**Kick-off: three-pole drawout air circuit breaker, 600 V, 1600 A**

Our switchgear customers need a feeder breaker for existing indoor cells. An attendant must be able to close it by hand when the station has no control power. We plan 400 a year.

**Duty**
- 600 V, 60 Hz, 1600 A continuous, to IEEE C37.13. It interrupts 42 kA at 600 V and withstands 2,200 V for one minute.
- It detects overloads and short circuits on a 1200 A circuit and opens with no outside supply, even if the attendant is still holding the handle closed.
- Closing takes at most 350 N on the standard 300 mm handle, which fits an 18 mm shaft.
- The three poles touch within 1 mm of each other.

**The cell (fixed)**
- Six flat stabs, 25.4 × 50.8 mm, at 152.4 mm pole pitch in two rows 140 mm apart. They may stand 3 mm off centre sideways.
- Rail treads 523 mm apart, 154 mm below the lower row. The levering fork's lane starts 266 mm from the centreline. It grips 14.3 mm pins, 559 mm over their ends.
- A sliding earth contact, and a control contact blade 25.4 mm thick. Two make and two break status contacts must reach that blade, also in the test position, 50 mm out.
- The breaker locks in the connected, test and withdrawn positions, and cannot be moved while closed.

**Limits**
- At most 770 mm high and 160 kg. It is hoisted by two 25.4 mm eyes, and either one must hold the whole weight.
- The cell is the enclosure, so the breaker itself may be open.

**Cost and shop**
- Works cost: 6,000 dollars at most.
- We are a switchgear builder. Money for dedicated tools is short and goes first to pieces made by the thousand each year, and final assembly is two fitters with hand tools.

**Design reasoning**

**What the fault asks of the contacts**

The rated current is the easy part. A 42 kA fault peaks near 2.3 × 42 = 97 kA, and that sets the contacts, the bracing and the latch.

The cell's stab suggests the conductor: copper bar of 25.4 × 50.8, or 1,290 mm², runs at 1600/1290 = 1.24 A/mm². Each stud ends in a cluster of twelve sprung fingers. The cluster's frame floats 1.5 each way. Its fingers reach from stud to stab, so the frame moves half as far as the stab and accepts one that is 3 off centre.

Repulsion at a contact grows with the square of its current. One large contact per pole would see 97 kA. Eight fingers see 12 kA each, and I estimate 52 N of repulsion on each, 416 N in all. A single contact would see 64 × 52 = 3.3 kN, so eight it is. Each finger has its own spring, midway between heel and tip. At 24 N/mm and 6.1 compression it gives about 150 N, so 75 N at each end. The fingers' necks total 8 × 7.94 × 8.6 = 546 mm².

The moving arm is two copper blades, 9.53 thick, hinged on the lower stud. At the lower screw hole they leave about 710 mm², or 2.2 A/mm². A braid across the hinge would have to carry the full 1600 A and flex at every operation. I press the blades on silvered lands with 1,110 N from disc springs instead. The price is friction: 3 poles × 2 faces × 1,110 N × 0.2 × 0.0113 m = 15 N m. Two opening springs give about 43 N m open and 76 N m closed, which covers it.

The main tips are silver-nickel, which would burn if they broke the arc. A separate arcing finger with a tungsten-copper tip touches first and parts last. Fully open, the main gap is about 30 and the arcing gap about 45. The arc climbs a horn into fourteen notched steel plates at 8 pitch, and the gas leaves upward.

Two poles' studs push each other with 2×10⁻⁷ × 97,000² / 0.1524 = 12 kN per metre. A 12.7 glass-polyester board behind the panel ties all six together. Both studs of a pole pass through one window in the panel, because a steel ring round a single conductor would heat.

**Letting go while the handle is held**

The obvious linkage is a crank that pushes the contacts' crossbar, with a latch on the crossbar. It fails the brief: a held handle would hold the contacts shut. I use a toggle whose fixed end is not fixed. It sits on a cradle, and a latch holds the cradle. A quarter turn of the shaft, with a crank radius of 31, raises a lifter by 37.2. That straightens the toggle, and two props fall under its knee. When the latch turns, the cradle gives way by 41.5°, and the arms open their full 17° with the shaft still at 90°.

A hand-charged closing spring would make closing speed independent of the attendant. It also needs a ratchet, a second latch and a heavier frame. The cost aim decided against it, but an attendant who hesitates on a 42 kA fault keeps the contacts arcing in front of him. So the handle must charge a spring that closes them at its own speed; the spring, the handle force and the frame are to be worked out together, and the spring must not stay charged once the breaker is drawn out.

The cradle presses on its latch with about 1 kN, and up to 2.7 kN when closed on a fault. A plain sliding nose would drag with 2,700 × 0.15 × 0.0275 = 11 N m. The trip actuator offers about 1.7 N m there. So the cradle's tail carries two bought needle rollers, the latch runs in ball bearings, and its nose is an arc about its own shaft, so the load cannot turn it.

With no outside supply, tripping energy comes from three current sensors of 240 turns (1200/240 = 5 A). They charge a small 24 V store; 1,000 µF holds 0.29 J. Throwing the trip bar takes a spring of 73 to 45 N over 7 mm, or 0.41 J, so a solenoid cannot do it directly. A magnet holds the spring back, and the coil only diverts the magnet's flux. The opening crossbar recocks it.

The arms arrive with about 24 J. Rubber alone would throw them back toward the contacts. Two bought oil dampers, 20 J each over 12.5 stroke, absorb 32 J in the 10 mm used. Polyurethane buffers then hold the rest position.

The crossbar must bring three poles in together. A solid laminate bar would insulate well, but it is about twelve times less stiff than a 25.4 steel core in a laminate sleeve. With the core I expect the outer poles to lag by 0.6. Without it they would lag by more than the 4 mm of wipe.

**A frame cut from plate, and tools where pieces repeat**

A plain 19 mm rear panel would weigh 500 × 686 × 19 × 7.85×10⁻⁶ = 51 kg before its windows. That is a third of the allowance. A 9.53 panel halves it, and two angle uprights of 1.8 kg each stiffen it. Side arms of 6.35 plate carry a folded platform, which a floor closes into a box. The mechanism stands on it between two plates.

The trip unit could sit on top of the chutes, but 621 + 144 = 765 leaves no room for gas under the 770 limit. It goes in front of them, above the mechanism.

At 400 breakers a year, frame and linkage plates are laser-cut, bent and drilled in jigs, from stock thicknesses. Dies are justified for the 9,600 main fingers, 28,800 cluster fingers and 16,800 splitter plates. Pole bases, carriers, hinge housings and chute shells come to 1,200 each, so they are pressed in glass-polyester compound with draft; all but the shells have moulded-in brass inserts. One design of moulded block, used twice, carries the auxiliary switch's fingers and the secondary contacts. The latter wipe 70, so 20 remains in the test position.

Pins and rollers of the toggle are hardened 42CrMo4, ground after turning. Lined bushes, bearings, braids, dampers, the terminal strip and fasteners are bought.

For drawout, a lever on the left carries a square tooth that locks in the cell. Lifting it first moves the trip bar, then frees the tooth, so a closed breaker opens before it can move.

**Order of assembly**

Uprights go on the panel first, then complete poles with housings and sensors, the stud brace and the clusters. The platform is dowelled and bolted on. The mechanism is built on the bench and lowered in. The crossbar is threaded through from the left, and springs and dampers follow. Then come actuator, control contacts, rollers, chutes, trip unit, harness and cover. Brazing, welding and most press fits come earlier, on subassemblies; the rest is hand-tool work.

**Check against the brief**

- 1600 A continuous: densities are moderate, and I estimate 330 W of loss. Temperature rise to be tested.
- 42 kA at 600 V, and 2,200 V for a minute: to be tested, with the rest of IEEE C37.13.
- Opens unaided on overload or short circuit: to be tested. From empty, the store needs an estimated 73 ms at four times the rating, so closing on a moderate fault trips later than a fault in service.
- Opens with the handle held: met by geometry, the full 17°.
- Handle force: about 65 N m at the peak, or 217 N at 300 mm, without the closing spring. To be measured with it. The shaft is 18, as the handle needs.
- Poles within 1 mm: not shown. I expect 0.6 from the crossbar's bending alone. The link's adjuster sets the wipe of all three together, so the poles' own tolerances must fit in the other 0.4. They are to be added up, then the touch measured; if they do not fit, each pole needs its own adjuster.
- Stabs, rails and levering pins: met in size, with stab rows 140 apart, treads 523 apart and pins 559 over their ends. The fork's lane is not safely free: it starts at 266, where the platform's rails end, and the rollers' studs end at 265.75. Both must move inward by the frame's tolerance. The release lever and its tooth do reach into that lane, some 45 above the pins, so the fork's height is to be checked in a cell.
- Earth contact: a tinned copper shoe is drawn. The brief does not place the cell's earth bar, so the shoe's reach is to be set from a cell.
- Status contacts, connected and in test: met in wipe, with 20 left in test; the blade's place is to be measured too.
- Three locked positions: the tooth lies 4 deep in a notch, but where the cell's notches are must still be confirmed.
- No movement while closed: met as drawn; the latch lets go when the tooth has lifted about 2.4 of those 4.
- Height: met, 698 over the lugs.
- Mass: 127 kg estimated, without the closing spring, its heavier frame and the thicker lugs. To be weighed with them.
- Lifting: met for an upright pull; at the 160 kg limit one lug alone sees 1,570 × 110 / 2,862 = 60 MPa. Missed if the breaker hangs from one eye: it then tilts and bends the 6.35 plate sideways, past its yield. The lugs must be thicker and better braced at the root; plate, weld and angle are to be worked out for 160 kg on one tilted eye, then proof-loaded that way.
- Cost: not costed; to be worked out against the 6,000 dollars before release. Stock plate and shared mouldings serve it; the closing spring counts against it.

Weak spots: as drawn, closing speed depends on the attendant. When closing on a fault, I estimate up to 193 MPa in the side arms' necks. S235 would leave a margin of 235/193 = 1.2, which is thin with someone at the handle, so the arms are cut from S355, for 355/193 = 1.8; the closing spring's blow is still to be added. Brazing softens the copper at the contacts, so the contact heads and the cleats, whose screws hold the studs, are chromium copper.

**Not yet fit to hang from one eye or close on a fault**

The model that follows still has the thin lugs and no closing spring. Each of the two holds up its release.

design.py (build123d, millimetres) builds the pieces and their assembly, and ends with product, the parts list, where each made piece names the folder of its shop programs. Its other words: bodies: what moves as one, the first standing still; joins: how the copies of a body hold; joints: a tree, each at 0 in the pose drawn; stops: copies that meet at the end of a range; loops: pins that close a linkage; followers: pushed along until they touch; springs: their two ends; order: each copy with the way it comes from, and how far; show: about six seconds of the product at work; slings: cloth or cord fast to two bodies; part_of: the larger machine; yearly: how many are made in a year; spec: the ratings, loads, sizes and flows of such a product; drives: what moves each axis; tools: tool points with their payload; harnesses: wires and cables with their ends, holds and runs, cut to length. Part 1 of 7:

FILE: design.py
"""Three-pole drawout air circuit breaker, 1600 A, 600 V, closed by hand, with a solid-state trip unit. It stands open."""
import math

from build123d import *


def turned(point, angle, about=(0, 0)):
    """A point given from a pivot, turned about it."""
    c, s = math.cos(math.radians(angle)), math.sin(math.radians(angle))
    return (about[0] + point[0] * c - point[1] * s, about[1] + point[0] * s + point[1] * c)


def polar(radius, angle, about=(0, 0)):
    return turned((radius, 0), angle, about)


def span(size, middle=0):
    return (middle - size / 2, middle + size / 2)


def heading(a, b):
    return math.degrees(math.atan2(b[1] - a[1], b[0] - a[0]))


def corner(a, b, opposite):
    """The angle of a triangle between its sides a and b."""
    return math.degrees(math.acos((a * a + b * b - opposite * opposite) / (2 * a * b)))


# Stock: sheet gauges, plate and bar
GA22, GA16, GA14, GA13, GA12, GA11 = 0.76, 1.52, 1.9, 2.28, 2.66, 3.04
PLATE_3, PLATE_4, PLATE_5, PLATE_6, PLATE_8, PLATE_12 = 4.76, 6.35, 7.94, 9.53, 12.7, 19.05  # in sixteenths of an inch
CLEAR = {2.5: 2.7, 3: 3.4, 4: 4.5, 5: 5.5, 6: 6.6, 8: 9, 10: 11, 12: 13}
PITCH = {2.5: 0.45, 3: 0.5, 4: 0.7, 5: 0.8, 6: 1, 8: 1.25, 10: 1.5, 12: 1.75}
RUN, TIGHT, PLAY = 0.05, 0.03, 0.3  # off a running shaft, onto a pressed pin, beside a lever
DRAFT, DEEP_DRAFT, BRAZE_GAP = 1, 0.5, 0.05
SIDES = (-1, 1)

# Rear frame: the panel's front face is y = 0. Pairs are (y, z) unless their name says otherwise
PANEL_HALF, PANEL_H, PANEL_T = 250, 686, PLATE_6
ANGLE_LEG, ANGLE_T = 38.1, PLATE_3  # bright square-root angle: with no fillet, washers and earth shoe lie flat beside its leg
ANGLE_BOLT_X, ANGLE_BOLT_Z, EARTH_BOLT_Z = 234, (140, 358, 520, 671), 22
FRAME_BACK = PANEL_T + ANGLE_LEG
LUG_Z, LUG_TIP, LUG_EYE, LUG_EYE_D = (646, 698), -177, (-100, 673), 25.4
ARM_T, ARM_BOLTS = PLATE_4, [(31, z) for z in (200, 260, 320)]
ARM_OUT = PANEL_HALF + ARM_T
ARM_LOW, ARM_NECK_Z = 168, 280  # closed on a fault, the contacts push each arm with 6.8 kN
ARM_DOWELS, ARM_DOWEL = [(31, z) for z in (182, 342)], (8, 12)  # they carry the contacts' thrust from the platform to the uprights
ANGLE_SEAT_Y = PANEL_T + ANGLE_T
WINDOW_HALF, WINDOW_Z = 36, (298, 518)  # one window for both studs of a pole, so no steel rings one conductor
PANEL_BUSH_XZ, PANEL_BUSH_D = (152.4, 190), 19

# Platform and drawout fittings
DECK_Z, DECK_T, DECK_FRONT, DECK_BACK, DECK_SKIRT_Z, DECK_R = 291, PLATE_3, -372, -232, 210, 10
DECK_SLOT_X, DECK_SLOT_Y = (-194, -100), (-348, -336)
DECK_SPARE_XY = [(-180, -285), (-162, -262), (205, -342), (230, -326)]
FLOOR_TOP, FLOOR_T, FLOOR_HALF, FLOOR_WINDOW, SOCKET_HOLE = 238, PLATE_3, 185, ((96, 165), (-324, -270)), 26
RIB_T, RIB_CLIPS, END_RIB_BACK = PLATE_3, (12, 7), -280
FLOOR_Z = FLOOR_TOP - FLOOR_T
FOOT_D, FOOT_HALF, FOOT_R, FOOT_TOP = 12.7, 101, 25.4, 270
FOOT_Y = DECK_FRONT + DECK_T + FOOT_D / 2
RAIL_X, RAIL_Y, RAIL_T = (244, 266), (-320, -205), GA11
RAIL_TOP = DECK_Z + RAIL_T
OVERALL_HALF, LEVERING_PIN, LEVERING_D = 279.5, (-304, 241), 14.287
# The rollers run close beside the arms, which guide the breaker between the cell's rails. Outside them the levering fork has a free lane
ROLLERS, ROLLER_D, ROLLER_W, ROLLER_BORE, ROLLER_HUB = [(-258, 215), (120, 215)], 62, 9, 16, (26, 1)  # the weight lies midway
ROLLER_SHANK, ROLLER_THREAD, ROLLER_HEAD, ROLLER_RECESS, ROLLER_SLOT = 20, 15, (22, 2.2), (23, 2.1), (2, 1.5)
RELEASE_PIVOT, RELEASE_X, RELEASE_W, RELEASE_TOP, RELEASE_TIP, RELEASE_LIFT = (-252, 310), -249.2, 19.6, 332, -348, 10
RELEASE_PIN, RELEASE_END, RELEASE_SPRING_XY, INTERLOCK_GAP = (-185, 312), -177, (-256.5, -213), 2
TOOTH, TOOTH_BAR = (-286, 313), 9.525  # it lies 4 deep in a notch of the cell and lifts 5; level with the pivot, no push can lift it
CHEEK_X, CHEEK_HALF, GUIDE_X = -249, 14, -238
MAKER_PLATE_XZ, MAKER_PLATE, MAKER_RIVETS, MAKER_HOLE = (-189.5, 242), (77, 38), (69, 30), 2.6
RATING_PLATE_XZ, RATING_PLATE, RATING_SCREWS = (191, 251.5), (65, 32), 55

# Poles: x is counted from the middle of a pole
POLE_PITCH = 152.4
POLES = (-POLE_PITCH, 0, POLE_PITCH)
STUD_T, STUD_H, STUD_END, LOWER_Z, UPPER_Z, UPPER_NOSE = 25.4, 50.8, 240, 338, 478, -20  # 1290 mm2
STUDS_Z = (LOWER_Z, UPPER_Z)
BASE_HALF, BASE_T, BASE_Z, BASE_PAD = 68, 14, (294, 640), 1.2
BASE_POCKETS = [*(((s * 37, s * 61), z) for s in SIDES for z in ((328, 380), (386, 438), (444, 498), (522, 598))),
                *(((-31, 31), z) for z in ((378, 432), (518, 572), (578, 633)))]
SLEEVE_WALL, SLEEVE_END = 7.3, 50
CLEAT_T, CLEAT_HALF, CLEAT_OUT, CLEAT_LET_IN, CLEAT_SCREW_X = PLATE_5, 22, 36, 3, 24
CLEAT_FACE = -BASE_T - CLEAT_T
BASE_BOLTS_XZ = [(s * 49, z) for z in (316, 610) for s in SIDES]
BASE_PILOTS_XZ, BASE_PILOT, PILOT_HOLE = [(s * 49, 302) for s in SIDES], (8, 6), 8.1  # they place each pole on the panel
INSERT_L, INSERT_D, INSERT_GROOVE = 11, {4: 7, 5: 9, 6: 10, 8: 12}, (2, 0.6)
HINGE, OPENING = (-130, LOWER_Z), 17
HINGE_LAND, HINGE_RELIEF = (30, 25), (82, 24)  # a land is milled on each side of the lower stud: diameter, thickness of the stud there
BLADE_X, BLADE_T = HINGE_LAND[1] / 2, PLATE_6
BLADE_OUT = BLADE_X + BLADE_T
# The blades are fast only at the bridge, and free to spring sideways below it, so the disc springs press them on the stud's lands.
# The hinge's bolt is tightened on a sleeve, whose length sets these springs to 1110 N. Its silvered faces have contact grease: the three
# hinges then drag with 15 N m, against opening springs of 76 N m closed and 43 N m open
HINGE_BORE, SLEEVE_HOLE, HINGE_WASHER = 14, 8.2, (24, 8.4, 2)
# The moving arm is drawn closed, from its hinge
CROSSBAR, CROSSBAR_END, PLUG_D = (-44, 80), 217, 25.4
CROSSBAR_D, CROSSBAR_CORE, PLUG_SOCKET, PLUG_LET_IN = 31.75, 25.4, (16, 22), 5  # the outer poles lag the middle one by 0.6
CARRIER_BORE, CARRIER_PIN_HOLE, PLUG_CONE = 31.85, 5.6, 6  # each pole finds its own place on the bar
BOSS_D, BOSS_X, CARRIER_HALF, CARRIER_WEB = 46, (5, 31), 48.5, (-21, -13)
CROSSBAR_HEAD, CROSSBAR_PIN_X, CROSSBAR_PIN_L, CROSSBAR_SOCKET = (38, 15), -18, 45, 11
CARRIER_BOLTS, CARRIER_SHOULDER, TONGUE_HALF = [(3, 57), (3, 78)], 45, BLADE_X - 0.4  # shoulder screws pin the blades and do not clamp them
STOP_SCREW_W, FOLLOW_PAD, FOLLOW_SEAT_U = 102, (22, 9.5), CARRIER_WEB[0] + INSERT_L - 0.5  # the arcing finger lands on its pad with 0.9 J and about 1.2 kN
FOLLOW_PAD_BORE = INSERT_D[5] - 0.3
BRIDGE_U, BRIDGE_W, BRIDGE_HALF, BRIDGE_T, BRIDGE_H, BLADE_LET_IN, FACING_T = 38, 118, 33.5, 12.7, 25.4, 3.175, 3
ARCING_PIVOT, ARCING_SEAT, ARCING_LEAN, ARCING_SWING = (20, 148), (12, 36), 16, 19  # its head leans in, to touch first and part last
ARCING_HALF, ARCING_BORE, ARCING_FLANGE = 11.1, 14, (20, 1.3)
SHUNT_W, SHUNT_T, SHUNT_LOOP, SHUNT_SCREW_U = 20, 3, ((18, 34.5), 66), 44.3
SHUNT_SEAT = BRIDGE_W - BRIDGE_H / 2
# Eight fingers share a pole's current. Each spring stands midway between its finger's heel and tip, and presses both with 75 N when closed.
# At the 97 kA peak of a 42 kA fault a finger carries 12 kA, which repels it with 52 N
FINGER_COUNT, FINGER_PITCH, FINGER_PIVOT, FINGER_T, WIPE, TIP_T, FINGER_SWING = 8, 8.2, (-70, 489), PLATE_5, 4, 4, 9.5
HEEL_D, HEEL_SOCKET, FINGER_NECK, FINGER_BACK, FINGER_TOE = 12.5, 12.7, 8.6, -61, (-67, 434)
FACING, MAIN_TIP, ARCING_TIP, TIP_CROWN = (32.5, 18), (7.9, 18), (22, 22), 1.5  # wide, high
CONTACT_Z = LOWER_Z + BRIDGE_W
FINGER_SEAT_Y = HINGE[0] + BRIDGE_U + BRIDGE_T + FACING_T - WIPE + TIP_T
FINGER_ROW, HEAD_HALF = [(k - (FINGER_COUNT - 1) / 2) * FINGER_PITCH for k in range(FINGER_COUNT)], FINGER_COUNT * FINGER_PITCH / 2
HEAD_BAR, HEAD_TOP, HEAD_STEP, HEAD_SEAT = (69.85, 53.975), 502, (-54, 485.5), (15.5, -42)  # the seat of a screw: across, y
HEAD_FRONT, HEAD_BOTTOM, HEAD_SCREWS_XZ = -BASE_T - HEAD_BAR[0], HEAD_TOP - HEAD_BAR[1], [(s * CLEAT_SCREW_X, 459) for s in SIDES]
CAGE_Y, CAGE_Z, CAGE_SCREWS = (-76, -34), (436, 499), [(y, 492) for y in (-57, -41)]
CAGE_RELIEF = (-71.5, span(FACING[1] + 4, CONTACT_Z))  # the cheeks stand back from the bridge's facings
MAIN_SPRING_Y, MAIN_SPRING_Z, MAIN_POCKET_D = (-62.5, -41.5), (FINGER_PIVOT[1] + CONTACT_Z) / 2, 7.2
ARCING_SPRING_U, POCKET_D = (5, 40), 15.5
HORN_SEAT, HORN_SCREW_Y, HORN_FOOT = (-90, 528), -30, 11
HOUSING_HALF, HOUSING_WALL, HOUSING_FRONT, HOUSING_Z = 42.5, 4, -173, (266, 362)
HOUSING_BOLTS_XZ = [(s * 22, 281) for s in SIDES]
GUARD_HALF, GUARD_Z, GUARD_SCREWS_XZ = 41.5, (270, 367), [(s * 21, 335) for s in SIDES]
CLUSTER_FINGERS, CLUSTER_PITCH, CLUSTER_WINDOW, CLUSTER_BACK, CLUSTER_SCREW_Z = 6, 8.2, (16.5, 38), 30, 12
CLUSTER_FLOAT = 1.5  # each way, for a stab that stands 3 off centre
CLUSTER_BUSH, CLUSTER_FLANGE, CLUSTER_BORE = (10.5, PLATE_3 + 0.4), (17, 2), 6.2  # diameter, length
SENSOR_Y, SENSOR_R, SENSOR_FOOT_Z, SENSOR_FOOT_HALF = (54, 92), 62, (244, 268), 38
SENSOR_CORE, SENSOR_COIL = (38, 53, 22), (34, 57, 30)  # inner radius, outer radius, width
SENSOR_TURNS, SENSOR_WIRE, SENSOR_AMPS = 240, 1.6, 6.7
SENSOR_SCREWS_XZ, SENSOR_TERMINALS_XZ = [(s * 29, 256) for s in SIDES], [(s * 9, 256) for s in SIDES]

# Between the poles: a barrier in front of the panel, and behind it the posts of the brace that ties the six studs together
LANES = (-POLE_PITCH / 2, POLE_PITCH / 2)
BARRIER_T, BARRIER_FRONT, BARRIER_Z, BARRIER_SCREW_Z, BARRIER_BOSS = 5, -148, (330, 470), (350, 450), (15, 15)
BRACE_Y, BRACE_T, BRACE_HALF, BRACE_Z, BRACE_POST_Z, BRACE_POST_D = 170, PLATE_8, 190, (278, 538), (296, 520), 19.05
BRACE_RELIEF, BRACE_HOLE, BRACE_PLAY = 6.35, 9.525, 1
BRACE_POSTS_XZ = [(x, z) for x in LANES for z in BRACE_POST_Z]
STUDS_XZ = [(x, z) for x in POLES for z in STUDS_Z]
BRACE_CORNERS_XZ = [(u, v) for x, z in STUDS_XZ for u in span(STUD_T, x) for v in span(STUD_H, z)]

# Arc chutes
CHUTE_HALF, CHUTE_FRONT, CHUTE_TOP, CHUTE_BOTTOM, CHUTE_WALL = 56, -190, 621, 418, 4.7
CHUTE_ARCH_HALF, CHUTE_ARCH_Z = 38, 528  # over the fixed contacts
CHUTE_CHIN = ((CHUTE_FRONT, 449), (-138, CHUTE_BOTTOM))
CHUTE_BAND_W, CHUTE_BAND_T = 28, 0.5  # the seam band down the middle of the front
CHUTE_SCREWS_XZ, CHUTE_SEAT_Y = [(s * 46.8, 510) for s in SIDES], CHUTE_FRONT + 1.2
CHUTE_HEAD, CHUTE_SLOT, CHUTE_THREAD, CHUTE_SEATS = (15.5, 4), (1.6, 2), 16, (17, 15)
LINER_X, LINER_Y, LINER_Z = 31.1, (-184, -20), (503, 619)
SPLITTER_PITCH, SPLITTER_T, SPLITTER_Z = 8, GA11, (520, 617)
SPLITTER_Y = [-168 + SPLITTER_PITCH * k for k in range(14)]
COOLER_Y, COOLER_Z, COOLER_TAB_Z = [SPLITTER_Y[-1] + SPLITTER_PITCH * k for k in (1, 2, 3)], 586, (592, 611)
BAFFLE_Y, BAFFLE_T, BAFFLE_Z, TAB_Z, TAB_DEPTH, SCREW_WAY = (-177, -27), PLATE_4, (532, 612), (548, 604), 4, 7

# Mechanism: crank, lifter, toggle, two props, cradle and roller latch between two plates
MECH_IN, MECH_T, MECH_TOP = 44, PLATE_3, 478
MECH_OUT = MECH_IN + MECH_T
# A bar is welded to each plate as its foot, and another backs the deck under it. At a fault each rear bolt holds down 9 kN, and each dowel takes 6.8 kN
MECH_FOOT, BACKING_BAR, MECH_FOOT_T, MECH_FOOT_Y = (45, 118), (40, 108), PLATE_8, -296
MECH_FEET_XY = [(s * 66, y) for s in SIDES for y in span(76, MECH_FOOT_Y)]
MECH_DOWELS_XY, MECH_DOWEL = [(s * 78, MECH_FOOT_Y) for s in SIDES], (10, 20)
SHAFT_Z, SHAFT_D, SHAFT_END, HANDLE_TURN = 346, 18, -518, 90
HUB_D, HUB_FRONT, HUB_PIN_Y, HUB_PIN_ANGLE, HANDLE_PIN_Y = 41, -500, -488, 150, SHAFT_END + 9
CRANK_Y, CRANK_T, CRANK_R, CRANK_START, CRANK_ROLLER_D = -328, PLATE_8, 31, 193, 24
CRANK_POST_R, CRANK_POST_START, DOG_DEPTH, POST_SLOT, SHIM_T = 22, 45, 8.9, 6.35, 1
COLLAR_R, STOP_PIN_R, STOP_PIN_ANGLE, STOP_PIN_L = 16, 22, 225, 32
CRANK_PIN_XZ = polar(CRANK_R, CRANK_START, (0, SHAFT_Z))
CRANK_POST_XZ = polar(CRANK_POST_R, CRANK_POST_START, (0, SHAFT_Z))
LIFT = polar(CRANK_R, CRANK_START - HANDLE_TURN, (0, SHAFT_Z))[1] - CRANK_PIN_XZ[1]
STOP_PIN_XZ = polar(STOP_PIN_R, STOP_PIN_ANGLE, (0, SHAFT_Z))
BLOCK_T, BLOCK_Z, BLOCK_BOLT_Z, BUSH_D = PLATE_12, (320, 386), (331, 375), 24
FRONT_SCREWS_XZ = [(s * 34, 353) for s in SIDES]
CRADLE_PIVOT, TOGGLE_PIVOT, TOGGLE_L, LINK_L, LINK_T, PIN_D, KNEE_ROLLER_D = (-374, 423), (-330, 419.5), 50, 106.5, PLATE_6, 10, 28
BAR_OPEN, BAR_CLOSED = turned(CROSSBAR, OPENING, HINGE), turned(CROSSBAR, 0, HINGE)
LATCHED = 3.5  # at rest the cradle stands so many degrees off the latch, which lets the latch turn back under its tail
CRADLE_ARM = (TOGGLE_PIVOT[0] - CRADLE_PIVOT[0], TOGGLE_PIVOT[1] - CRADLE_PIVOT[1])
KNEE_OPEN, KNEE_CLOSED = (polar(TOGGLE_L, heading(pivot, bar) - corner(TOGGLE_L, math.dist(pivot, bar), LINK_L), pivot)
                          for pivot, bar in ((TOGGLE_PIVOT, BAR_OPEN), (turned(CRADLE_ARM, LATCHED, CRADLE_PIVOT), BAR_CLOSED)))
# The drive link, from the knee. Its adjuster takes up the frame's give: one flat adds 0.3 to the contacts' wipe
KNEE_EYE_D, KNEE_SHANK_D, KNEE_SHANK, KNEE_THREAD = 22, 8, 36, 22
ADJUSTER, ADJUSTER_FLATS, ADJUSTER_THREAD, ADJUSTER_SPIGOT, ADJUSTER_NECK = (23, 50), 14.287, 20, (8, 18), (6, 5.2)
LINK_BOSS, LINK_BOSS_T, LINK_EYE_R, LINK_SCREW = (ADJUSTER[1], 80), PLATE_12, 22, 58


def cradle_swing(lift):
    """How far the cradle gives way when the contacts are open and the knee is held so high."""
    z = KNEE_OPEN[1] + lift
    knee = (BAR_OPEN[0] - math.sqrt(LINK_L**2 - (z - BAR_OPEN[1]) ** 2), z)
    return (heading(CRADLE_PIVOT, knee) - heading(CRADLE_PIVOT, TOGGLE_PIVOT)
            + corner(math.dist(CRADLE_PIVOT, TOGGLE_PIVOT), math.dist(CRADLE_PIVOT, knee), TOGGLE_L))


def crank_turn(lift):
    return CRANK_START - 180 + math.degrees(math.asin((CRANK_PIN_XZ[1] + lift - SHAFT_Z) / CRANK_R))


CRADLE_SWING, PROPPED = cradle_swing(LIFT), KNEE_CLOSED[1] - KNEE_OPEN[1] + RUN
CRADLE_STOP_R, CRADLE_EAR, CRADLE_PIN_D = 22, 24, 15  # the pin bears the drive link's 5 kN
CRADLE_BUSH, TOGGLE_BUSH = (17, 8), (12, 8)  # outside, length; lined with PTFE, so that friction cannot hold a tripped toggle up
TOGGLE_X = LINK_T / 2 + PLAY / 2
TOGGLE_OUT = TOGGLE_X + PLATE_3
LIFTER_Y, LIFTER_D, TABLE_X, TABLE_Y = -283, 16, (-43.6, 24), (-314, -265)
TABLE_NOTCH_XY, KNEE_JAW_X, LIFTER_BUSH = (-33, -296), (-33, -12), (18, 15)  # the notch is for the left prop
CRANK_SLOT_Z, KNEE_SLOT_Z = span(CRANK_ROLLER_D + 2 * RUN, CRANK_PIN_XZ[1]), span(KNEE_ROLLER_D + 2 * RUN, KNEE_OPEN[1])
TABLE_Z = (CRANK_SLOT_Z[1], KNEE_SLOT_Z[0])
CRANK_JAW_SCREWS, KNEE_JAW_SCREWS_XZ = [(y, 358) for y in (-310, -301)], [(x, 358) for x in (-28, -17)]
LIFTER_GUIDE_Z, GUIDE_STEP_Z, GUIDE_R, GUIDE_BAR_Y = (260, TABLE_Z[0] - 0.1), 304, 13, (-260, -241)
LIFTER_BOLTS, LIFTER_WAY = [(sum(GUIDE_BAR_Y) / 2, z) for z in (315, 340)], (span(30), (LIFTER_Y - 45, LIFTER_Y + 15), 15)
LIFTER_CLIP_Z = LIFTER_GUIDE_Z[0] - LIFT - 1.5
PROP_PIVOT, PROP_SWING, PROP_POST_R = (KNEE_CLOSED[0], 316), 12, 25
PROP_X = MECH_IN - 0.2 - PLATE_6
BUFFER_D, BUFFER_BORE, BUFFER_L = 30, CRADLE_PIN_D - 0.4, 36  # the open arms rest on them
BUFFER = polar((BOSS_D + BUFFER_D) / 2, 250, BAR_OPEN)
CRADLE_SPARE = 3  # degrees of slot beyond its swing, so that the buffers stop the arms and the cradle does not
# Two oil dampers take the opening arms' 24 J over the crossbar's last 10 mm, in which they are good for 32 J, and give none of it back
DAMPER_D, DAMPER_PITCH, DAMPER_L, DAMPER_THREAD, DAMPER_STROKE, DAMPER_USED = 14, 1.5, 69, (3, 63.4), 12.5, 10
DAMPER_ROD, DAMPER_NECK, DAMPER_BUTTON, DAMPER_NUT = 4.8, 3, (10, 5), (17, 5)
DAMPER_X, DAMPER_WAY, STRIKE_RING = 110, 222, (41.275, 3, 14)  # the ring: outside, wall, length
DAMPER_NOSE = STRIKE_RING[0] / 2 + DAMPER_BUTTON[1] + DAMPER_NECK + DAMPER_STROKE - DAMPER_USED  # from the crossbar's axis, as is the post's head
DAMPER_HEAD, DAMPER_FOOT_Y, DAMPER_TOE = (62, 80), (-318, -243), 16
DAMPER_BOLTS_XY = [(s * DAMPER_X, y) for s in SIDES for y in (-310, -293)]
CROSS_PINS = [polar(CRADLE_STOP_R, 270, CRADLE_PIVOT), (KNEE_CLOSED[0], KNEE_SLOT_Z[1] + GA11 + LIFT + PLAY + PIN_D / 2)]
LATCH, LATCH_D, LATCH_TURN, LATCH_HUB_R, JOURNAL_D, JOURNAL_ROOT = (-418, 406), 12.7, 13, 9.3, 12.7, 0.5
# Two needle rollers on the cradle's tail stand on the latch's nose with 1 kN, and with up to 2.7 kN when the breaker is closed on a fault.
# They drag with 0.4 N m at most, and run off after 5 degrees; the actuator gives 1.7 N m there
NOSE_R, NOSE_HALF, NOSE_BITE, LATCH_BLEND, TAIL_R = 27.5, 17, 2.5, 6.5, 31
LATCH_ROLLER, ROLLER_RING, ROLLER_PIN_D, ROLLER_PIN_PLAY = (16, 11), (12.5, 12), 5, 0.01  # NATR5: outside and width of its outer and its inner ring
LATCH_BEARING, BEARING_RINGS = (8, 22, 7, 25, 1.5), (12.2, 12.6)  # F608: bore, outside, width, flange, its thickness; where its rings part
LATCH_FLOAT = 0.2  # between each flange and its plate
BEARING_X, BEARING_SEAT_D = MECH_IN - LATCH_FLOAT - LATCH_BEARING[4], LATCH_BEARING[0] + 0.005  # k5
SHOULDER_X = MECH_IN - 0.4
TAIL_ANGLE = heading(CRADLE_PIVOT, LATCH) - corner(TAIL_R, math.dist(CRADLE_PIVOT, LATCH), NOSE_R + RUN + LATCH_ROLLER[0] / 2)
NOSE_LEAN = 90 - heading(LATCH, polar(TAIL_R, TAIL_ANGLE, CRADLE_PIVOT))
CRADLE_TAIL, ROLLER_CLIP_X = polar(TAIL_R, TAIL_ANGLE - LATCHED, CRADLE_PIVOT), LINK_T / 2 + ROLLER_RING[1] + 0.1
PADDLE_FACE, PADDLE_T, PADDLE_Z, PADDLE_WINDOW = LATCH[0] - LATCH_HUB_R, 6, (374.5, 381), ((-429, -407), (368, 383))
LATCH_PIN, LATCH_POST_Z = (18, 3, 0.6), LATCH[1] - 9.5
TRIP_SHAFT, TRIP_LEVER_L = (-211, 309), 24
LEVER_X = MECH_OUT + 2 * PLAY
TRIP_END = polar(TRIP_LEVER_L, 90, TRIP_SHAFT)
TRIP_LINK_X, TRIP_LINK_TRAVEL, LINK_STUDS, LINK_STUD_D = LEVER_X + PLATE_3 + PLAY, 11, [(y, 376) for y in (-376, -250)], 8
TRIP_BAR_FACE, TRIP_BAR_HALF, TRIP_BAR_H, TRIP_BAR_HOLES = -225, 226, 19, (141, 153)
STEADY_X, STEADY_Z, STEADY_SCREWS_XZ = TRIP_BAR_HALF + 2 * PLAY, (240, 280), [(213, z) for z in (249, 271)]
ANCHOR, ANCHOR_D, ANCHOR_NECK, OPENING_SPRING_X, BRIGHT_D = (-392, 314), 12.7, 10, 87, 9.525
POST_D, POST_L, POST_GROOVE, POST_NECK, POST_KNURL, POST_EYE = 6, 38.5, 33, (4, 7.6), 27, 2.2
STRAP_W, STRAP_GAP, STRAP_SCREW, STRAP_EYE, STRAP_EYE_D = 14, 0.6, 38, 46, 5
SPACER_D, SPACER_BORE, SPACER_GAP = 35, 32.2, 0.1
INNER_SPACER_L, OUTER_SPACER_L = (x - STRAP_W / 2 - BOSS_X[1] - 2 * SPACER_GAP for x in (OPENING_SPRING_X, POLE_PITCH - OPENING_SPRING_X))
POST_LANE, OUTER_LANE, HANDLE_LANE, LATCH_LANE = MECH_OUT - POST_GROOVE, POST_GROOVE - LINK_T / 2, 25, 36
CRADLE_ANCHOR, LATCH_ANCHOR, PROP_ANCHOR = (-312, 452), (-378, 441), (-322, PROP_PIVOT[1] + PROP_POST_R)
CRANK_ANCHOR, HANDLE_ANCHOR = ((y, 452) for y in (CRANK_Y + 8 - POST_GROOVE, ANCHOR[0]))
FLAG_PIVOT, FLAG_FACE, FLAG_H, FLAG_HALF, FLAG_T = (-310, 401), -453, 17, 18, 0.5
FLAG_X, FLAG_HUB, FLAG_HUB_SEAT, FORK_Y, FORK_PRONG = -58, (12.5, 14), 9, (-219, -164), 9  # the fork passes beside the middle chute

# Control contacts. One moulded block with four pairs of fingers serves twice: under the platform a drum turns between them as the
# auxiliary switch, and behind the panel they slide on the cell's contact blade, 25.4 thick, in the connected and the test position
CONTROL_BLOCK, CONTROL_T, CONTROL_PITCH, CONTROL_RIB, CONTROL_POCKET = (106, 76), 14, 16, (2.5, 8), (94, 26, 7)
CONTROL_WAYS_X = [(k - 1.5) * CONTROL_PITCH for k in range(4)]
CONTROL_SCREWS_XY = [(a * 41.5, b * 24) for a in SIDES for b in SIDES]
LEAF_T, LEAF_W, LEAF_R, LEAF_SCREW_Y, LEAF_TERMINAL_Y, LEAF_HEEL, LEAF_PILOT = GA22, 10, 2, 23, 31, 36, (2.3, 10)
JAW_T, JAW_R, JAW_ROOM, JAW_KNEE, JAW_GAP, JAW_REACH, JAW_FLARE = GA16, 3.2, 27, 62, 18, 78, (6, 10)  # a wipe of 70; the test position lies 50 out
DRUM_D, DRUM_H, DRUM_JOURNAL, DRUM_CONTACT_D, DRUM_BUSH = 25, 40, 10, 8, (12, 7, 18, 1)  # the bush: outside, length, flange, its thickness
DRUM_LIFT, DRUM_DOME_R = 0.6, 7  # a contact lifts its fingers off the drum from 25 degrees before its middle
DRUM_BEARING_X = CONTROL_BLOCK[0] / 2 - GA13
DRUM_END = DRUM_BEARING_X + DRUM_BUSH[1] - DRUM_BUSH[3]
SWITCH_AXIS, SWITCH_CRANK_R, SWITCH_CRANK_W, SWITCH_LINK_L = (-202, FLOOR_Z - DRUM_H), 15, 20, 217
SWITCH_LINK_X = STRAP_W / 2 + 2 * SPACER_GAP - OPENING_SPRING_X
SWITCH_CRANK_X = SWITCH_LINK_X + LINK_T + PLAY
SWITCH_X = SWITCH_CRANK_X + PLATE_6 + PLAY + DRUM_END
DRUM_PIN_X = SWITCH_CRANK_X + PLATE_6 / 2 - SWITCH_X
SWITCH_OPEN, SWITCH_CLOSED = (heading(SWITCH_AXIS, bar) - corner(SWITCH_CRANK_R, math.dist(SWITCH_AXIS, bar), SWITCH_LINK_L) for bar in (BAR_OPEN, BAR_CLOSED))
SWITCH_PIN = polar(SWITCH_CRANK_R, SWITCH_OPEN, SWITCH_AXIS)
DRUM_CONTACTS = list(zip(CONTROL_WAYS_X, 2 * (SWITCH_OPEN - SWITCH_CLOSED, 0)))  # by turns made with the breaker closed, and with it open

# Front cover
COVER_FACE, COVER_T, COVER_Z, COVER_HALF, COVER_FLAT, COVER_BACK = -465, GA14, (72, 465), 101, 89, -432
FRONT_PLATE_Y = COVER_FACE + COVER_T
BLOCKS_Y = (FRONT_PLATE_Y + PLATE_3, CRANK_Y - PLAY - BLOCK_T)
COLLAR_Y = BLOCKS_Y[0] + BLOCK_T + PLAY
FLAP_PIN_D, FLAP_SWING = 4, 30
FLAP_PIN_XY = (-COVER_FLAT, COVER_FACE + COVER_T + FLAP_PIN_D / 2)
ESCUTCHEON_HALF, ESCUTCHEON_Z, COVER_SCREWS_XZ = 49.5, (279, 449), [(0, 294.5), (0, 434)]
ESCUTCHEON_FACE = COVER_FACE - GA12
FLAG_Z, FLAG_WINDOW, ESCUTCHEON_EDGE = 417, (30, 15), 2
COVER_LIP_X, COVER_LIP_Y = (-74, 84), -447
BUTTON_Z, BUTTON, BUTTON_FACE, BUTTON_TRAVEL, STEM_Z, STEM_D = 381.5, (36, 27), -480, 9, 378, 8
BUTTON_BACK, BUTTON_WALL, STEM_SPIGOT = FRONT_PLATE_Y - BUTTON_TRAVEL, 2.5, (6.05, 5)
CAUTION_Z, CAUTION, CAUTION_T = 111.5, (135, 40), 0.46

# Trip unit
TRAY_HALF, TRAY_Y, TRAY_BOLTS_XY = 112, (-457, -368), [(s * 65, y) for s in SIDES for y in (-420, -392)]
CASE_HALF, CASE_Y, CASE_Z, LID_OVER = 102.5, (-455, -378), (489, 630), 2
CASE_WALL_Y = CASE_Y[1] - GA16
# A hatch in the back opens on the strip's tails, the earth stud and the transformers
HATCH_X, HATCH_Z, HATCH_STEP_XZ, HATCH_COVER_X = (-95.5, -16), (493, 620), (-82, 503), (-99, -12)
HATCH_SCREWS_XZ = [(x, z) for x in (-74, -22) for z in (496, 625)]
FACE_X, FACE_Z, FACE_SCREWS_XZ = (-34.5, 90), (491.5, 629), [(x, z) for x in (-29, 84.5) for z in (497.5, 623.5)]
BOARD_POST, BOARD_T, FACE_SPACER = 40, 1.6, 30
BOARD_X, BOARD_Z, BOARD_HOLE, POT_HOLES = (FACE_X[0] + 1, FACE_X[1] + 6), (FACE_Z[0] + 1, FACE_Z[1] - 1), 3.2, (1.1, 2.1)
BOARD_FACE = CASE_WALL_Y - BOARD_POST - BOARD_T
FACE_BACK = BOARD_FACE - FACE_SPACER
DIALS_XZ, DIAL_D, DIAL_T, DIAL_HUB, DIAL_WINDOW, DIAL_READ = [(-11, 561), (28, 561), (-11, 521.5)], 36, 2, 11, (11.5, 6), 13.5
DIAL_HUB_D, DIAL_SOCKET, DIAL_TURN = 9, 6.5, 135
INDICATORS_XZ, INDICATOR_POP = [(66, 582), (66, 552)], 4
TERMINAL_Y, TERMINAL_X, TERMINAL_Z, TERMINAL_BASE, TERMINAL_BRACKET_X = -432, (-84, -63), (492, 627), 7, (-98, -54.5)
WAYS_Z, WAY_PITCH, WAY_X, JACK_X, WAY_TAIL = [612 - 9.525 * k for k in range(12)], 9.525, -78.5, -70.5, 6
TERMINAL_SCREWS_XZ, EARTH_STUD_XZ = [(-68.5, 497), (-78.5, 622)], (-91, 498)
PLAIN_WAY = 11  # it has a second screw in place of a test socket
WAY_SCREWS_XZ = [*((WAY_X, z) for z in WAYS_Z), (JACK_X, WAYS_Z[PLAIN_WAY - 1])]
GROMMET, MARKER, MARKER_T, MARKER_HOLE, INDEX_MARK = (-443, 522), (7.5, 132.5), 1.5, 3, span(2.5, DIAL_READ + 5)

# Auxiliary transformers, 5 A to 50 mA. Their cores lie behind a bracket, and their coils stand through its windows
TRANSFORMER_BRACKET_X, TRANSFORMER_BAYS_XZ = (-64, -24), [(-42, 514 + 33 * k) for k in range(4)]
TRANSFORMERS_XZ = TRANSFORMER_BAYS_XZ[1:]  # the lowest bay is for earth-fault protection, which this unit lacks
STANDOFF_D, STANDOFF_L, STANDOFFS_XZ, BOARD_POSTS_XZ = 4.2, 10, FACE_SCREWS_XZ[:2], FACE_SCREWS_XZ[2:]  # the bracket carries the board's left edge
TRANSFORMER_Y = BOARD_FACE + BOARD_T + STANDOFF_L - GA16
TONGUE, CORE_STACK, LAMINATION_T, CORE_CLAMP_T = 12, 16, 0.35, GA12  # scrapless EI 36: 0.7 T at the rating, 1.7 T at twelve times
CORE, CORE_WINDOW, CORE_HOLES = (3 * TONGUE, 2.5 * TONGUE), (TONGUE / 2, 1.5 * TONGUE), [(0, s * TONGUE) for s in SIDES]
CORE_Y, COIL_WINDOW = TRANSFORMER_Y + GA16 + CORE_STACK / 2, (2 * TONGUE + PLAY, CORE_WINDOW[1])
FORMER_WALL, FORMER_BARREL, WINDING_BUILD, WRAP_T, PRIMARY_W = 1.1, 1.1, 4.1, 0.5, 6
FORMER_Z = span(CORE_WINDOW[1] - PLAY)
PRIMARY_Z = (FORMER_Z[0] + FORMER_WALL, FORMER_Z[0] + FORMER_WALL + PRIMARY_W)
SECONDARY_WINDING_Z = (PRIMARY_Z[1] + FORMER_WALL, FORMER_Z[1] - FORMER_WALL)
PRIMARY_WINDING, SECONDARY_WINDING = (10, 1.4), (1000, 0.15)  # turns, wire
LEAD_WAYS, LEAD_PITCH, LEAD_SLOT = {-1: (145, sum(PRIMARY_Z) / 2), 1: (35, sum(SECONDARY_WINDING_Z) / 2)}, 3, 2.6  # heading and height of a winding's leads

# Trip actuator
ACTUATOR_X, ACTUATOR_Y, ACTUATOR_W, ACTUATOR_H, ACTUATOR_BOLT_XY = 216, (-290, -244), 54, 49, (177, -252)
ACTUATOR_Z = DECK_Z + GA12 + ACTUATOR_H / 2
ACTUATOR_TAB_XZ, COIL_LEADS_Y = (ACTUATOR_X, 301.5), -20
ACTUATOR_SCREWS_XY = [(ACTUATOR_X + s * 20, -266) for s in SIDES]
ACTUATOR_BORE, ACTUATOR_FLOOR, MAGNET_T, POLE_PIECE_T, ARMATURE_D, CAP_T, STROKE, ROD_D = 38, -283, 5, 6, 22, 4, 7, 12
MAGNET_D, TAIL_D, TAIL_BUSH, TAIL_SEAT = 30, 8, (10, 12), 5.5
DIVERTER_T, DIVERTER_GAP, COLLAR_L, COLLAR_GAP, ROD_BUSH, BOBBIN_WALL = 3, 0.4, 10, 0.1, (14, 8), 1.2
PLUNGER_WELL, PLUNGER_SPRING_Y = 12.5, (-4, 14)  # from the pole face
ARMATURE_Y, YOKE_PIN_DROP = ACTUATOR_FLOOR + MAGNET_T + POLE_PIECE_T, 15
COIL_TURNS, COIL_WIRE, COIL_OHMS, COIL_AMPS = 1200, 0.236, 47, 0.5  # pulsed at 24 V
COIL_D, LEAD_GROOVE = ACTUATOR_BORE - 0.6, 6.35
YOKE_Y, YOKE_T, YOKE_X, YOKE_Z, YOKE_RIVETS_XZ, STRIKER_Z = -239.5, PLATE_3, (185, 233), (344, 360), [(194, 352), (227, 352)], 338
RESET_T, RESET_W, RESET_R, RESET_X, RESET_Z = GA14, 14, 8, (195, 209), (367, 388, 403)

# Harness: ties under the tray, clips behind the platform and the panel
TRAY_RUN_Y, TRAY_TIES_X, LUG_T = -445, (-104, 12, 104), 0.8
CLIP_HX = 12  # from the cable's axis to the screw
DECK_CLIP_XZ, PANEL_CLIPS_XZ = (PANEL_BUSH_XZ[0], 268), [(x, PANEL_BUSH_XZ[1]) for x in (70, -76)]
SECONDARY_Z, CONTROL_RUN_X, FLOOR_CLIP_Y, FRONT_CLIP_Z = 105, 92, -250, 175
PANEL_BUSHES_XZ = [PANEL_BUSH_XZ, (CONTROL_RUN_X, SECONDARY_Z)]

# Standard parts. Outside the terminals, a thread that has no lock washer or lock nut is fitted with locking compound
HEX = {4: (7, 2.8, 3.2), 5: (8, 3.5, 4.7), 6: (10, 4, 5.2), 8: (13, 5.3, 6.8), 10: (16, 6.4, 8.4), 12: (18, 7.5, 10.8)}  # flats, head, nut
PAN = {2.5: (5, 2.1), 2.9: (5.5, 2.4), 3: (5.6, 2.4), 4: (8, 3.1), 5: (9.5, 3.7)}
KEY = {6: 5, 8: 6, 10: 8}
WASHER_T, THIN_NUT, SET_SCREW = 1.6, 4, (5, 8)
RIVET_HEAD = {2.5: (4.4, 1.5), 3: (5.2, 1.8)}
LOCK_WASHER = {5: (9.2, 5.1, 1.2), 6: (11.8, 6.1, 1.6), 8: (14.8, 8.1, 2), 10: (18.1, 10.2, 2.2)}  # outside, bore, thickness
TOOTH_WASHER = {5: (11.9, 5.6, 0.7), 6: (11, 6.4, 0.7), 8: (15, 8.4, 0.8), 10: (18, 10.5, 0.9)}  # their teeth bite through paint
E_CLIP = {4: (9, 0.7), 6: (12, 0.7), 8: (16, 1), 10: (20, 1.2), 12: (23, 1.3)}
# Conical washers: outside, bore, thickness, height as set
HINGE_DISC, HORN_DISC = (28, 14.2, 1, 1.2), (18, 8.4, 2, 2)
HINGE_HALF = BLADE_OUT + HINGE_DISC[3]

# Coil springs: wire, outside, active coils, free length less fitted length
SPRINGS = {"Main spring": (1.4, 7, 9, 4.1), "Arcing spring": (2, 14, 7, 7), "Opening spring": (3.5, 24, 28, -40), "Handle spring": (1.2, 10, 50, -10),
           "Cradle spring": (1.2, 9, 30, -12), "Prop spring": (0.9, 8, 18, -5), "Latch spring": (1.1, 9.5, 20, -8), "Button spring": (0.7, 10.5, 5, 4),
           "Crank spring": (1.2, 10, 50, -10), "Release spring": (1, 9.5, 12, 6), "Plunger spring": (1.4, 12, 8, 18)}


# Drawing aids. A plane takes the place of the piece's origin, so that its sketch is drawn in the sizes above.
def yz(x, at=(0, 0, 0)):
    return Plane((x - at[0], -at[1], -at[2]), x_dir=(0, 1, 0), z_dir=(1, 0, 0))


def xz(y, at=(0, 0, 0)):
    """Seen from the front; it extrudes toward the front."""
    return Plane((-at[0], y - at[1], -at[2]), x_dir=(1, 0, 0), z_dir=(0, -1, 0))


def xy(z, at=(0, 0, 0)):
    return Plane((-at[0], -at[1], z - at[2]), x_dir=(1, 0, 0), z_dir=(0, 0, 1))


def outline(plane, points):
    """A closed outline; a point's third value is the radius of that corner."""
    if sum(a[0] * b[1] - a[1] * b[0] for a, b in zip(points, [*points[1:], points[0]])) < 0:
        points = points[::-1]
    corners = []
    for before, here, after in zip([points[-1], *points], points, [*points[1:], points[0]]):
        p = Vector(here[:2])
        if len(here) < 3 or not here[2]:
            corners.append([p])
            continue
        a, b = (Vector(before[:2]) - p).normalized(), (Vector(after[:2]) - p).normalized()
        half = math.acos(a.dot(b)) / 2
        leg = here[2] / math.tan(half)
        corners.append([p + a * leg, p + (a + b).normalized() * (here[2] / math.sin(half) - here[2]), p + b * leg])
    edges = []
    for here, after in zip(corners, [*corners[1:], corners[0]]):
        if len(here) == 3:
            edges.append(Edge.make_three_point_arc(*here))
        if (after[0] - here[-1]).length > 1e-6:
            edges.append(Edge.make_line(here[-1], after[0]))
    return plane * Face(Wire(edges))


def oblong(plane, u, v, radius=0):
    return outline(plane, [(u[0], v[0], radius), (u[1], v[0], radius), (u[1], v[1], radius), (u[0], v[1], radius)])


def both(half):
    return (-half, half)


def disc(plane, d, at=(0, 0)):
    return plane * Pos(*at) * Face(Wire.make_circle(d / 2))


def strip(plane, path, t, radius):
    """The section of bent sheet about its middle line; a point's third value is its own inside radius."""
    left, right = [], []
    for k, point in enumerate(path):
        into = heading(path[k - 1], point) if k else heading(point, path[1])
        turn = (heading(point, path[k + 1]) - into + 180) % 360 - 180 if k + 1 < len(path) else 0
        inside = point[2] if len(point) > 2 else radius
        for edge, side in ((left, 1), (right, -1)):
            spot = polar(t / 2 / math.cos(math.radians(turn / 2)), into + turn / 2 + side * 90, point)
            edge.append((*spot, 0 if abs(turn) < 1e-6 else inside if turn * side > 0 else inside + t))
    return outline(plane, left + right[::-1])


def link(plane, a, a_radius, b, b_radius):
    """Two round ends joined by their tangents."""
    way, spread = heading(a, b), math.degrees(math.acos((a_radius - b_radius) / math.dist(a, b)))
    first = [polar(a_radius, way + t, a) for t in (spread, 180, -spread)]
    second = [polar(b_radius, way + t, b) for t in (-spread, 0, spread)]
    return plane * Face(Wire([Edge.make_three_point_arc(*first), Edge.make_line(first[2], second[0]),
                              Edge.make_three_point_arc(*second), Edge.make_line(second[2], first[0])]))


def arc_slot(plane, radius, start, end, width):
    outer, inner = ([polar(radius + s * width / 2, a) for a in (start, (start + end) / 2, end)] for s in (1, -1))
    arcs = [outer, (outer[2], polar(width / 2, end + 90, polar(radius, end)), inner[2]),
            inner[::-1], (inner[0], polar(width / 2, start - 90, polar(radius, start)), outer[0])]
    return plane * Face(Wire([Edge.make_three_point_arc(*arc) for arc in arcs]))


def steps(start, lengths, lead=0.4):
    """Half the section of a turned piece along z: (diameter, z where it ends), with both ends chamfered."""
    points, z = [], start
    for d, end in lengths:
        points += [(d / 2, z), (d / 2, end)]
        z = end
    first, last = points[0][0], points[-1][0]
    return outline(Plane.XZ, [(0, start), (first - lead, start), (first, start + lead), *points[1:-1], (last, z - lead), (last - lead, z), (0, z)])


def cut(sketch, depth, **options):
    extrude(sketch, depth, mode=Mode.SUBTRACT, **options)


def drill(plane, d, points, depth):
    cut([disc(plane, d, point) for point in points], depth)


def countersink(plane, size, points, depth):
    """For ISO 10642 heads; the plane looks out of the work."""
    drill(plane, CLEAR[size], points, -depth)
    cut([disc(plane, 2.24 * size, point) for point in points], -0.62 * size, taper=45)

# Frame
def make_panel():
    with BuildPart() as panel:
        face = xz(PANEL_T)
        extrude(oblong(face, both(PANEL_HALF), (0, PANEL_H), 2), PANEL_T)
        cut([oblong(face, span(2 * WINDOW_HALF, x), WINDOW_Z, 10) for x in POLES], PANEL_T)
        drill(face, CLEAR[8], [(pole + x, z) for pole in POLES for x, z in BASE_BOLTS_XZ + HOUSING_BOLTS_XZ], PANEL_T)
        drill(face, PILOT_HOLE, [(pole + x, z) for pole in POLES for x, z in BASE_PILOTS_XZ], PANEL_T)
        drill(face, 6, [(pole + x, z) for pole in POLES for x, z in SENSOR_SCREWS_XZ], PANEL_T)
        drill(face, CLEAR[10], [(s * ANGLE_BOLT_X, z) for s in SIDES for z in (EARTH_BOLT_Z, *ANGLE_BOLT_Z)], PANEL_T)
        drill(face, CLEAR[5], [(x, z) for x in LANES for z in BARRIER_SCREW_Z], PANEL_T)
        drill(face, CLEAR[8], BRACE_POSTS_XZ, PANEL_T)
        drill(face, 4, [(x, SECONDARY_Z + z) for x, z in CONTROL_SCREWS_XY], PANEL_T)
        drill(face, PANEL_BUSH_D, PANEL_BUSHES_XZ, PANEL_T)
        drill(face, 4, [*((x, z - CLIP_HX) for x, z in PANEL_CLIPS_XZ), (CONTROL_RUN_X + CLIP_HX, FRONT_CLIP_Z)], PANEL_T)
    return panel.part


def make_right_angle():
    at = (PANEL_HALF, PANEL_T, 0)
    with BuildPart() as angle:
        extrude(outline(xy(0), [(0, 0), (0, ANGLE_LEG), (-ANGLE_T, ANGLE_LEG), (-ANGLE_T, ANGLE_T), (-ANGLE_LEG, ANGLE_T), (-ANGLE_LEG, 0)]), PANEL_H)
        drill(xz(PANEL_T, at), CLEAR[10], [(ANGLE_BOLT_X, z) for z in (EARTH_BOLT_Z, *ANGLE_BOLT_Z)], -ANGLE_T)
        drill(yz(PANEL_HALF, at), CLEAR[10], ARM_BOLTS, -ANGLE_T)
        drill(yz(PANEL_HALF, at), ARM_DOWEL[0], ARM_DOWELS, -ANGLE_T)
    return angle.part


def make_left_angle():
    return mirror(make_right_angle(), Plane.YZ)


def make_lifting_lug():
    side, (low, high) = yz(0, (0, *LUG_EYE)), LUG_Z
    with BuildPart() as lug:
        extrude(outline(side, [(FRAME_BACK, low), (FRAME_BACK, high, 3), (LUG_TIP + 9, high, 6), (LUG_TIP - 3, (low + high) / 2, 40), (LUG_TIP + 9, low, 6)]), ARM_T)
        drill(side, LUG_EYE_D, [LUG_EYE], ARM_T)
    return lug.part


def make_side_arm():
    side, (y, z) = yz(0, (0, 0, DECK_Z)), ROLLERS[1]
    tail = [(y + 20, z - 22, 15), (y + 20, z + 20, 15), (FRAME_BACK, z + 40, 10)]  # for the rear roller
    with BuildPart() as arm:
        extrude(outline(side, [(FRAME_BACK, ARM_LOW, 10), *tail, (FRAME_BACK, 368, 3), (-22, 368, 8), (-152, ARM_NECK_Z, 50), (-216, ARM_NECK_Z, 30), (DECK_BACK, DECK_Z),
                               (RAIL_Y[0], DECK_Z), (RAIL_Y[0], DECK_SKIRT_Z, 3), (-275, 186, 20), (-218, ARM_LOW, 40)]), ARM_T)
        drill(side, ARM_DOWEL[0], ARM_DOWELS, ARM_T)
        drill(side, CLEAR[10], ARM_BOLTS, ARM_T)
        drill(side, 10.2, ROLLERS, ARM_T)
        drill(side, 14.5, [LEVERING_PIN], ARM_T)
    return arm.part


MAKER_RIVETS_XZ = [(x, z) for x in span(MAKER_RIVETS[0], MAKER_PLATE_XZ[0]) for z in span(MAKER_RIVETS[1], MAKER_PLATE_XZ[1])]
RATING_SCREWS_XZ = [(x, RATING_PLATE_XZ[1]) for x in span(RATING_SCREWS, RATING_PLATE_XZ[0])]


def make_platform():
    at, h = (0, DECK_FRONT, DECK_Z), DECK_T / 2
    top, front = xy(DECK_Z, at), xz(DECK_FRONT, at)
    with BuildPart() as platform:
        extrude(strip(yz(0, at), [(DECK_FRONT + h, DECK_SKIRT_Z), (DECK_FRONT + h, DECK_Z - h, DECK_R), (DECK_BACK - h, DECK_Z - h), (DECK_BACK - h, FLOOR_TOP)],
                      DECK_T, DECK_T), PANEL_HALF, both=True)
        cut(oblong(top, DECK_SLOT_X, DECK_SLOT_Y, 3), -DECK_T)
        cut(oblong(top, *LIFTER_WAY), -DECK_T)  # for the lifter's guide
        drill(top, CLEAR[10], MECH_FEET_XY, -DECK_T)
        drill(top, MECH_DOWEL[0], MECH_DOWELS_XY, -DECK_T)
        drill(top, CLEAR[8], DAMPER_BOLTS_XY + DECK_SPARE_XY, -DECK_T)
        drill(top, CLEAR[5], ACTUATOR_SCREWS_XY, -DECK_T)
        drill(top, CLEAR[6], [ACTUATOR_BOLT_XY], -DECK_T)
        drill(front, MAKER_HOLE, MAKER_RIVETS_XZ, -DECK_T)
        drill(front, 4, RATING_SCREWS_XZ, -DECK_T)
        drill(xz(DECK_BACK, at), 5, STEADY_SCREWS_XZ, DECK_T)
        drill(xz(DECK_BACK, at), 4, [(DECK_CLIP_XZ[0] + CLIP_HX, DECK_CLIP_XZ[1])], DECK_T)
    return platform.part


def make_platform_floor():
    """Closes the platform to a box, which the contacts' thrust cannot twist; its tail carries the auxiliary switch"""
    top, front, (left, right) = xy(0, (0, DECK_BACK, 0)), DECK_FRONT + DECK_T, span(CONTROL_BLOCK[0], SWITCH_X)
    tail = SWITCH_AXIS[0] + CONTROL_BLOCK[1] / 2
    with BuildPart() as floor:
        extrude(outline(top, [(-FLOOR_HALF, front), (FLOOR_HALF, front), (FLOOR_HALF, DECK_BACK), (right, DECK_BACK, 4), (right, tail, 6), (left, tail, 6),
                              (left, DECK_BACK, 4), (-FLOOR_HALF, DECK_BACK)]), FLOOR_T)
        for s in SIDES:
            cut(oblong(top, [s * x for x in FLOOR_WINDOW[0]], FLOOR_WINDOW[1], 10), FLOOR_T)
            cut(link(top, (s * FOOT_HALF, FOOT_Y), FOOT_D / 2 + PLAY, (s * FOOT_HALF, DECK_FRONT), FOOT_D / 2 + PLAY), FLOOR_T)
        cut(oblong(top, *LIFTER_WAY), FLOOR_T)
        drill(top, SOCKET_HOLE, MECH_FEET_XY, FLOOR_T)
        drill(top, 4, [(SWITCH_X + x, SWITCH_AXIS[0] + y) for x, y in CONTROL_SCREWS_XY], FLOOR_T)
        drill(top, 4, [(CONTROL_RUN_X + CLIP_HX, FLOOR_CLIP_Y)], FLOOR_T)
    return floor.part


def platform_rib(back, bottom):
    """Its corners are clipped to clear the platform's bends"""
    front, top, (large, small) = DECK_FRONT + DECK_T, DECK_Z - DECK_T, RIB_CLIPS
    with BuildPart() as rib:
        extrude(outline(yz(-RIB_T / 2, (0, DECK_FRONT, DECK_Z)), [(front, bottom), (back, bottom), (back, top - small), (back - small, top), (front + large, top),
                                                                  (front, top - large)]), RIB_T)
    return rib.part


def make_middle_rib():
    return platform_rib(DECK_BACK - DECK_T, FLOOR_TOP)


def make_end_rib():
    return platform_rib(END_RIB_BACK, DECK_SKIRT_Z)


def foot_bar(size, bolt_hole, dowel_hole):
    """It is drawn for the right side, and turned round for the left."""
    top, toe = xy(0, (MECH_OUT, MECH_FOOT_Y, 0)), MECH_OUT + MECH_FOOT[0]
    with BuildPart() as bar:
        extrude(oblong(top, (toe - size[0], toe), span(size[1], MECH_FOOT_Y), 1), MECH_FOOT_T)
        drill(top, bolt_hole, MECH_FEET_XY[2:], MECH_FOOT_T)
        drill(top, dowel_hole, MECH_DOWELS_XY[1:], MECH_FOOT_T)
    return bar.part


def make_backing_bar():
    """Lies under the deck beside a middle rib, and spreads the pull of the mechanism's bolts"""
    return foot_bar(BACKING_BAR, CLEAR[10], CLEAR[10])


def make_foot():
    with BuildPart() as foot:
        with BuildLine(Plane.XZ):
            FilletPolyline((-FOOT_HALF, FOOT_TOP), (-FOOT_HALF, FOOT_D / 2), (FOOT_HALF, FOOT_D / 2), (FOOT_HALF, FOOT_TOP), radius=FOOT_R)
        sweep(disc(xy(FOOT_TOP), FOOT_D, (-FOOT_HALF, 0)))
    return foot.part
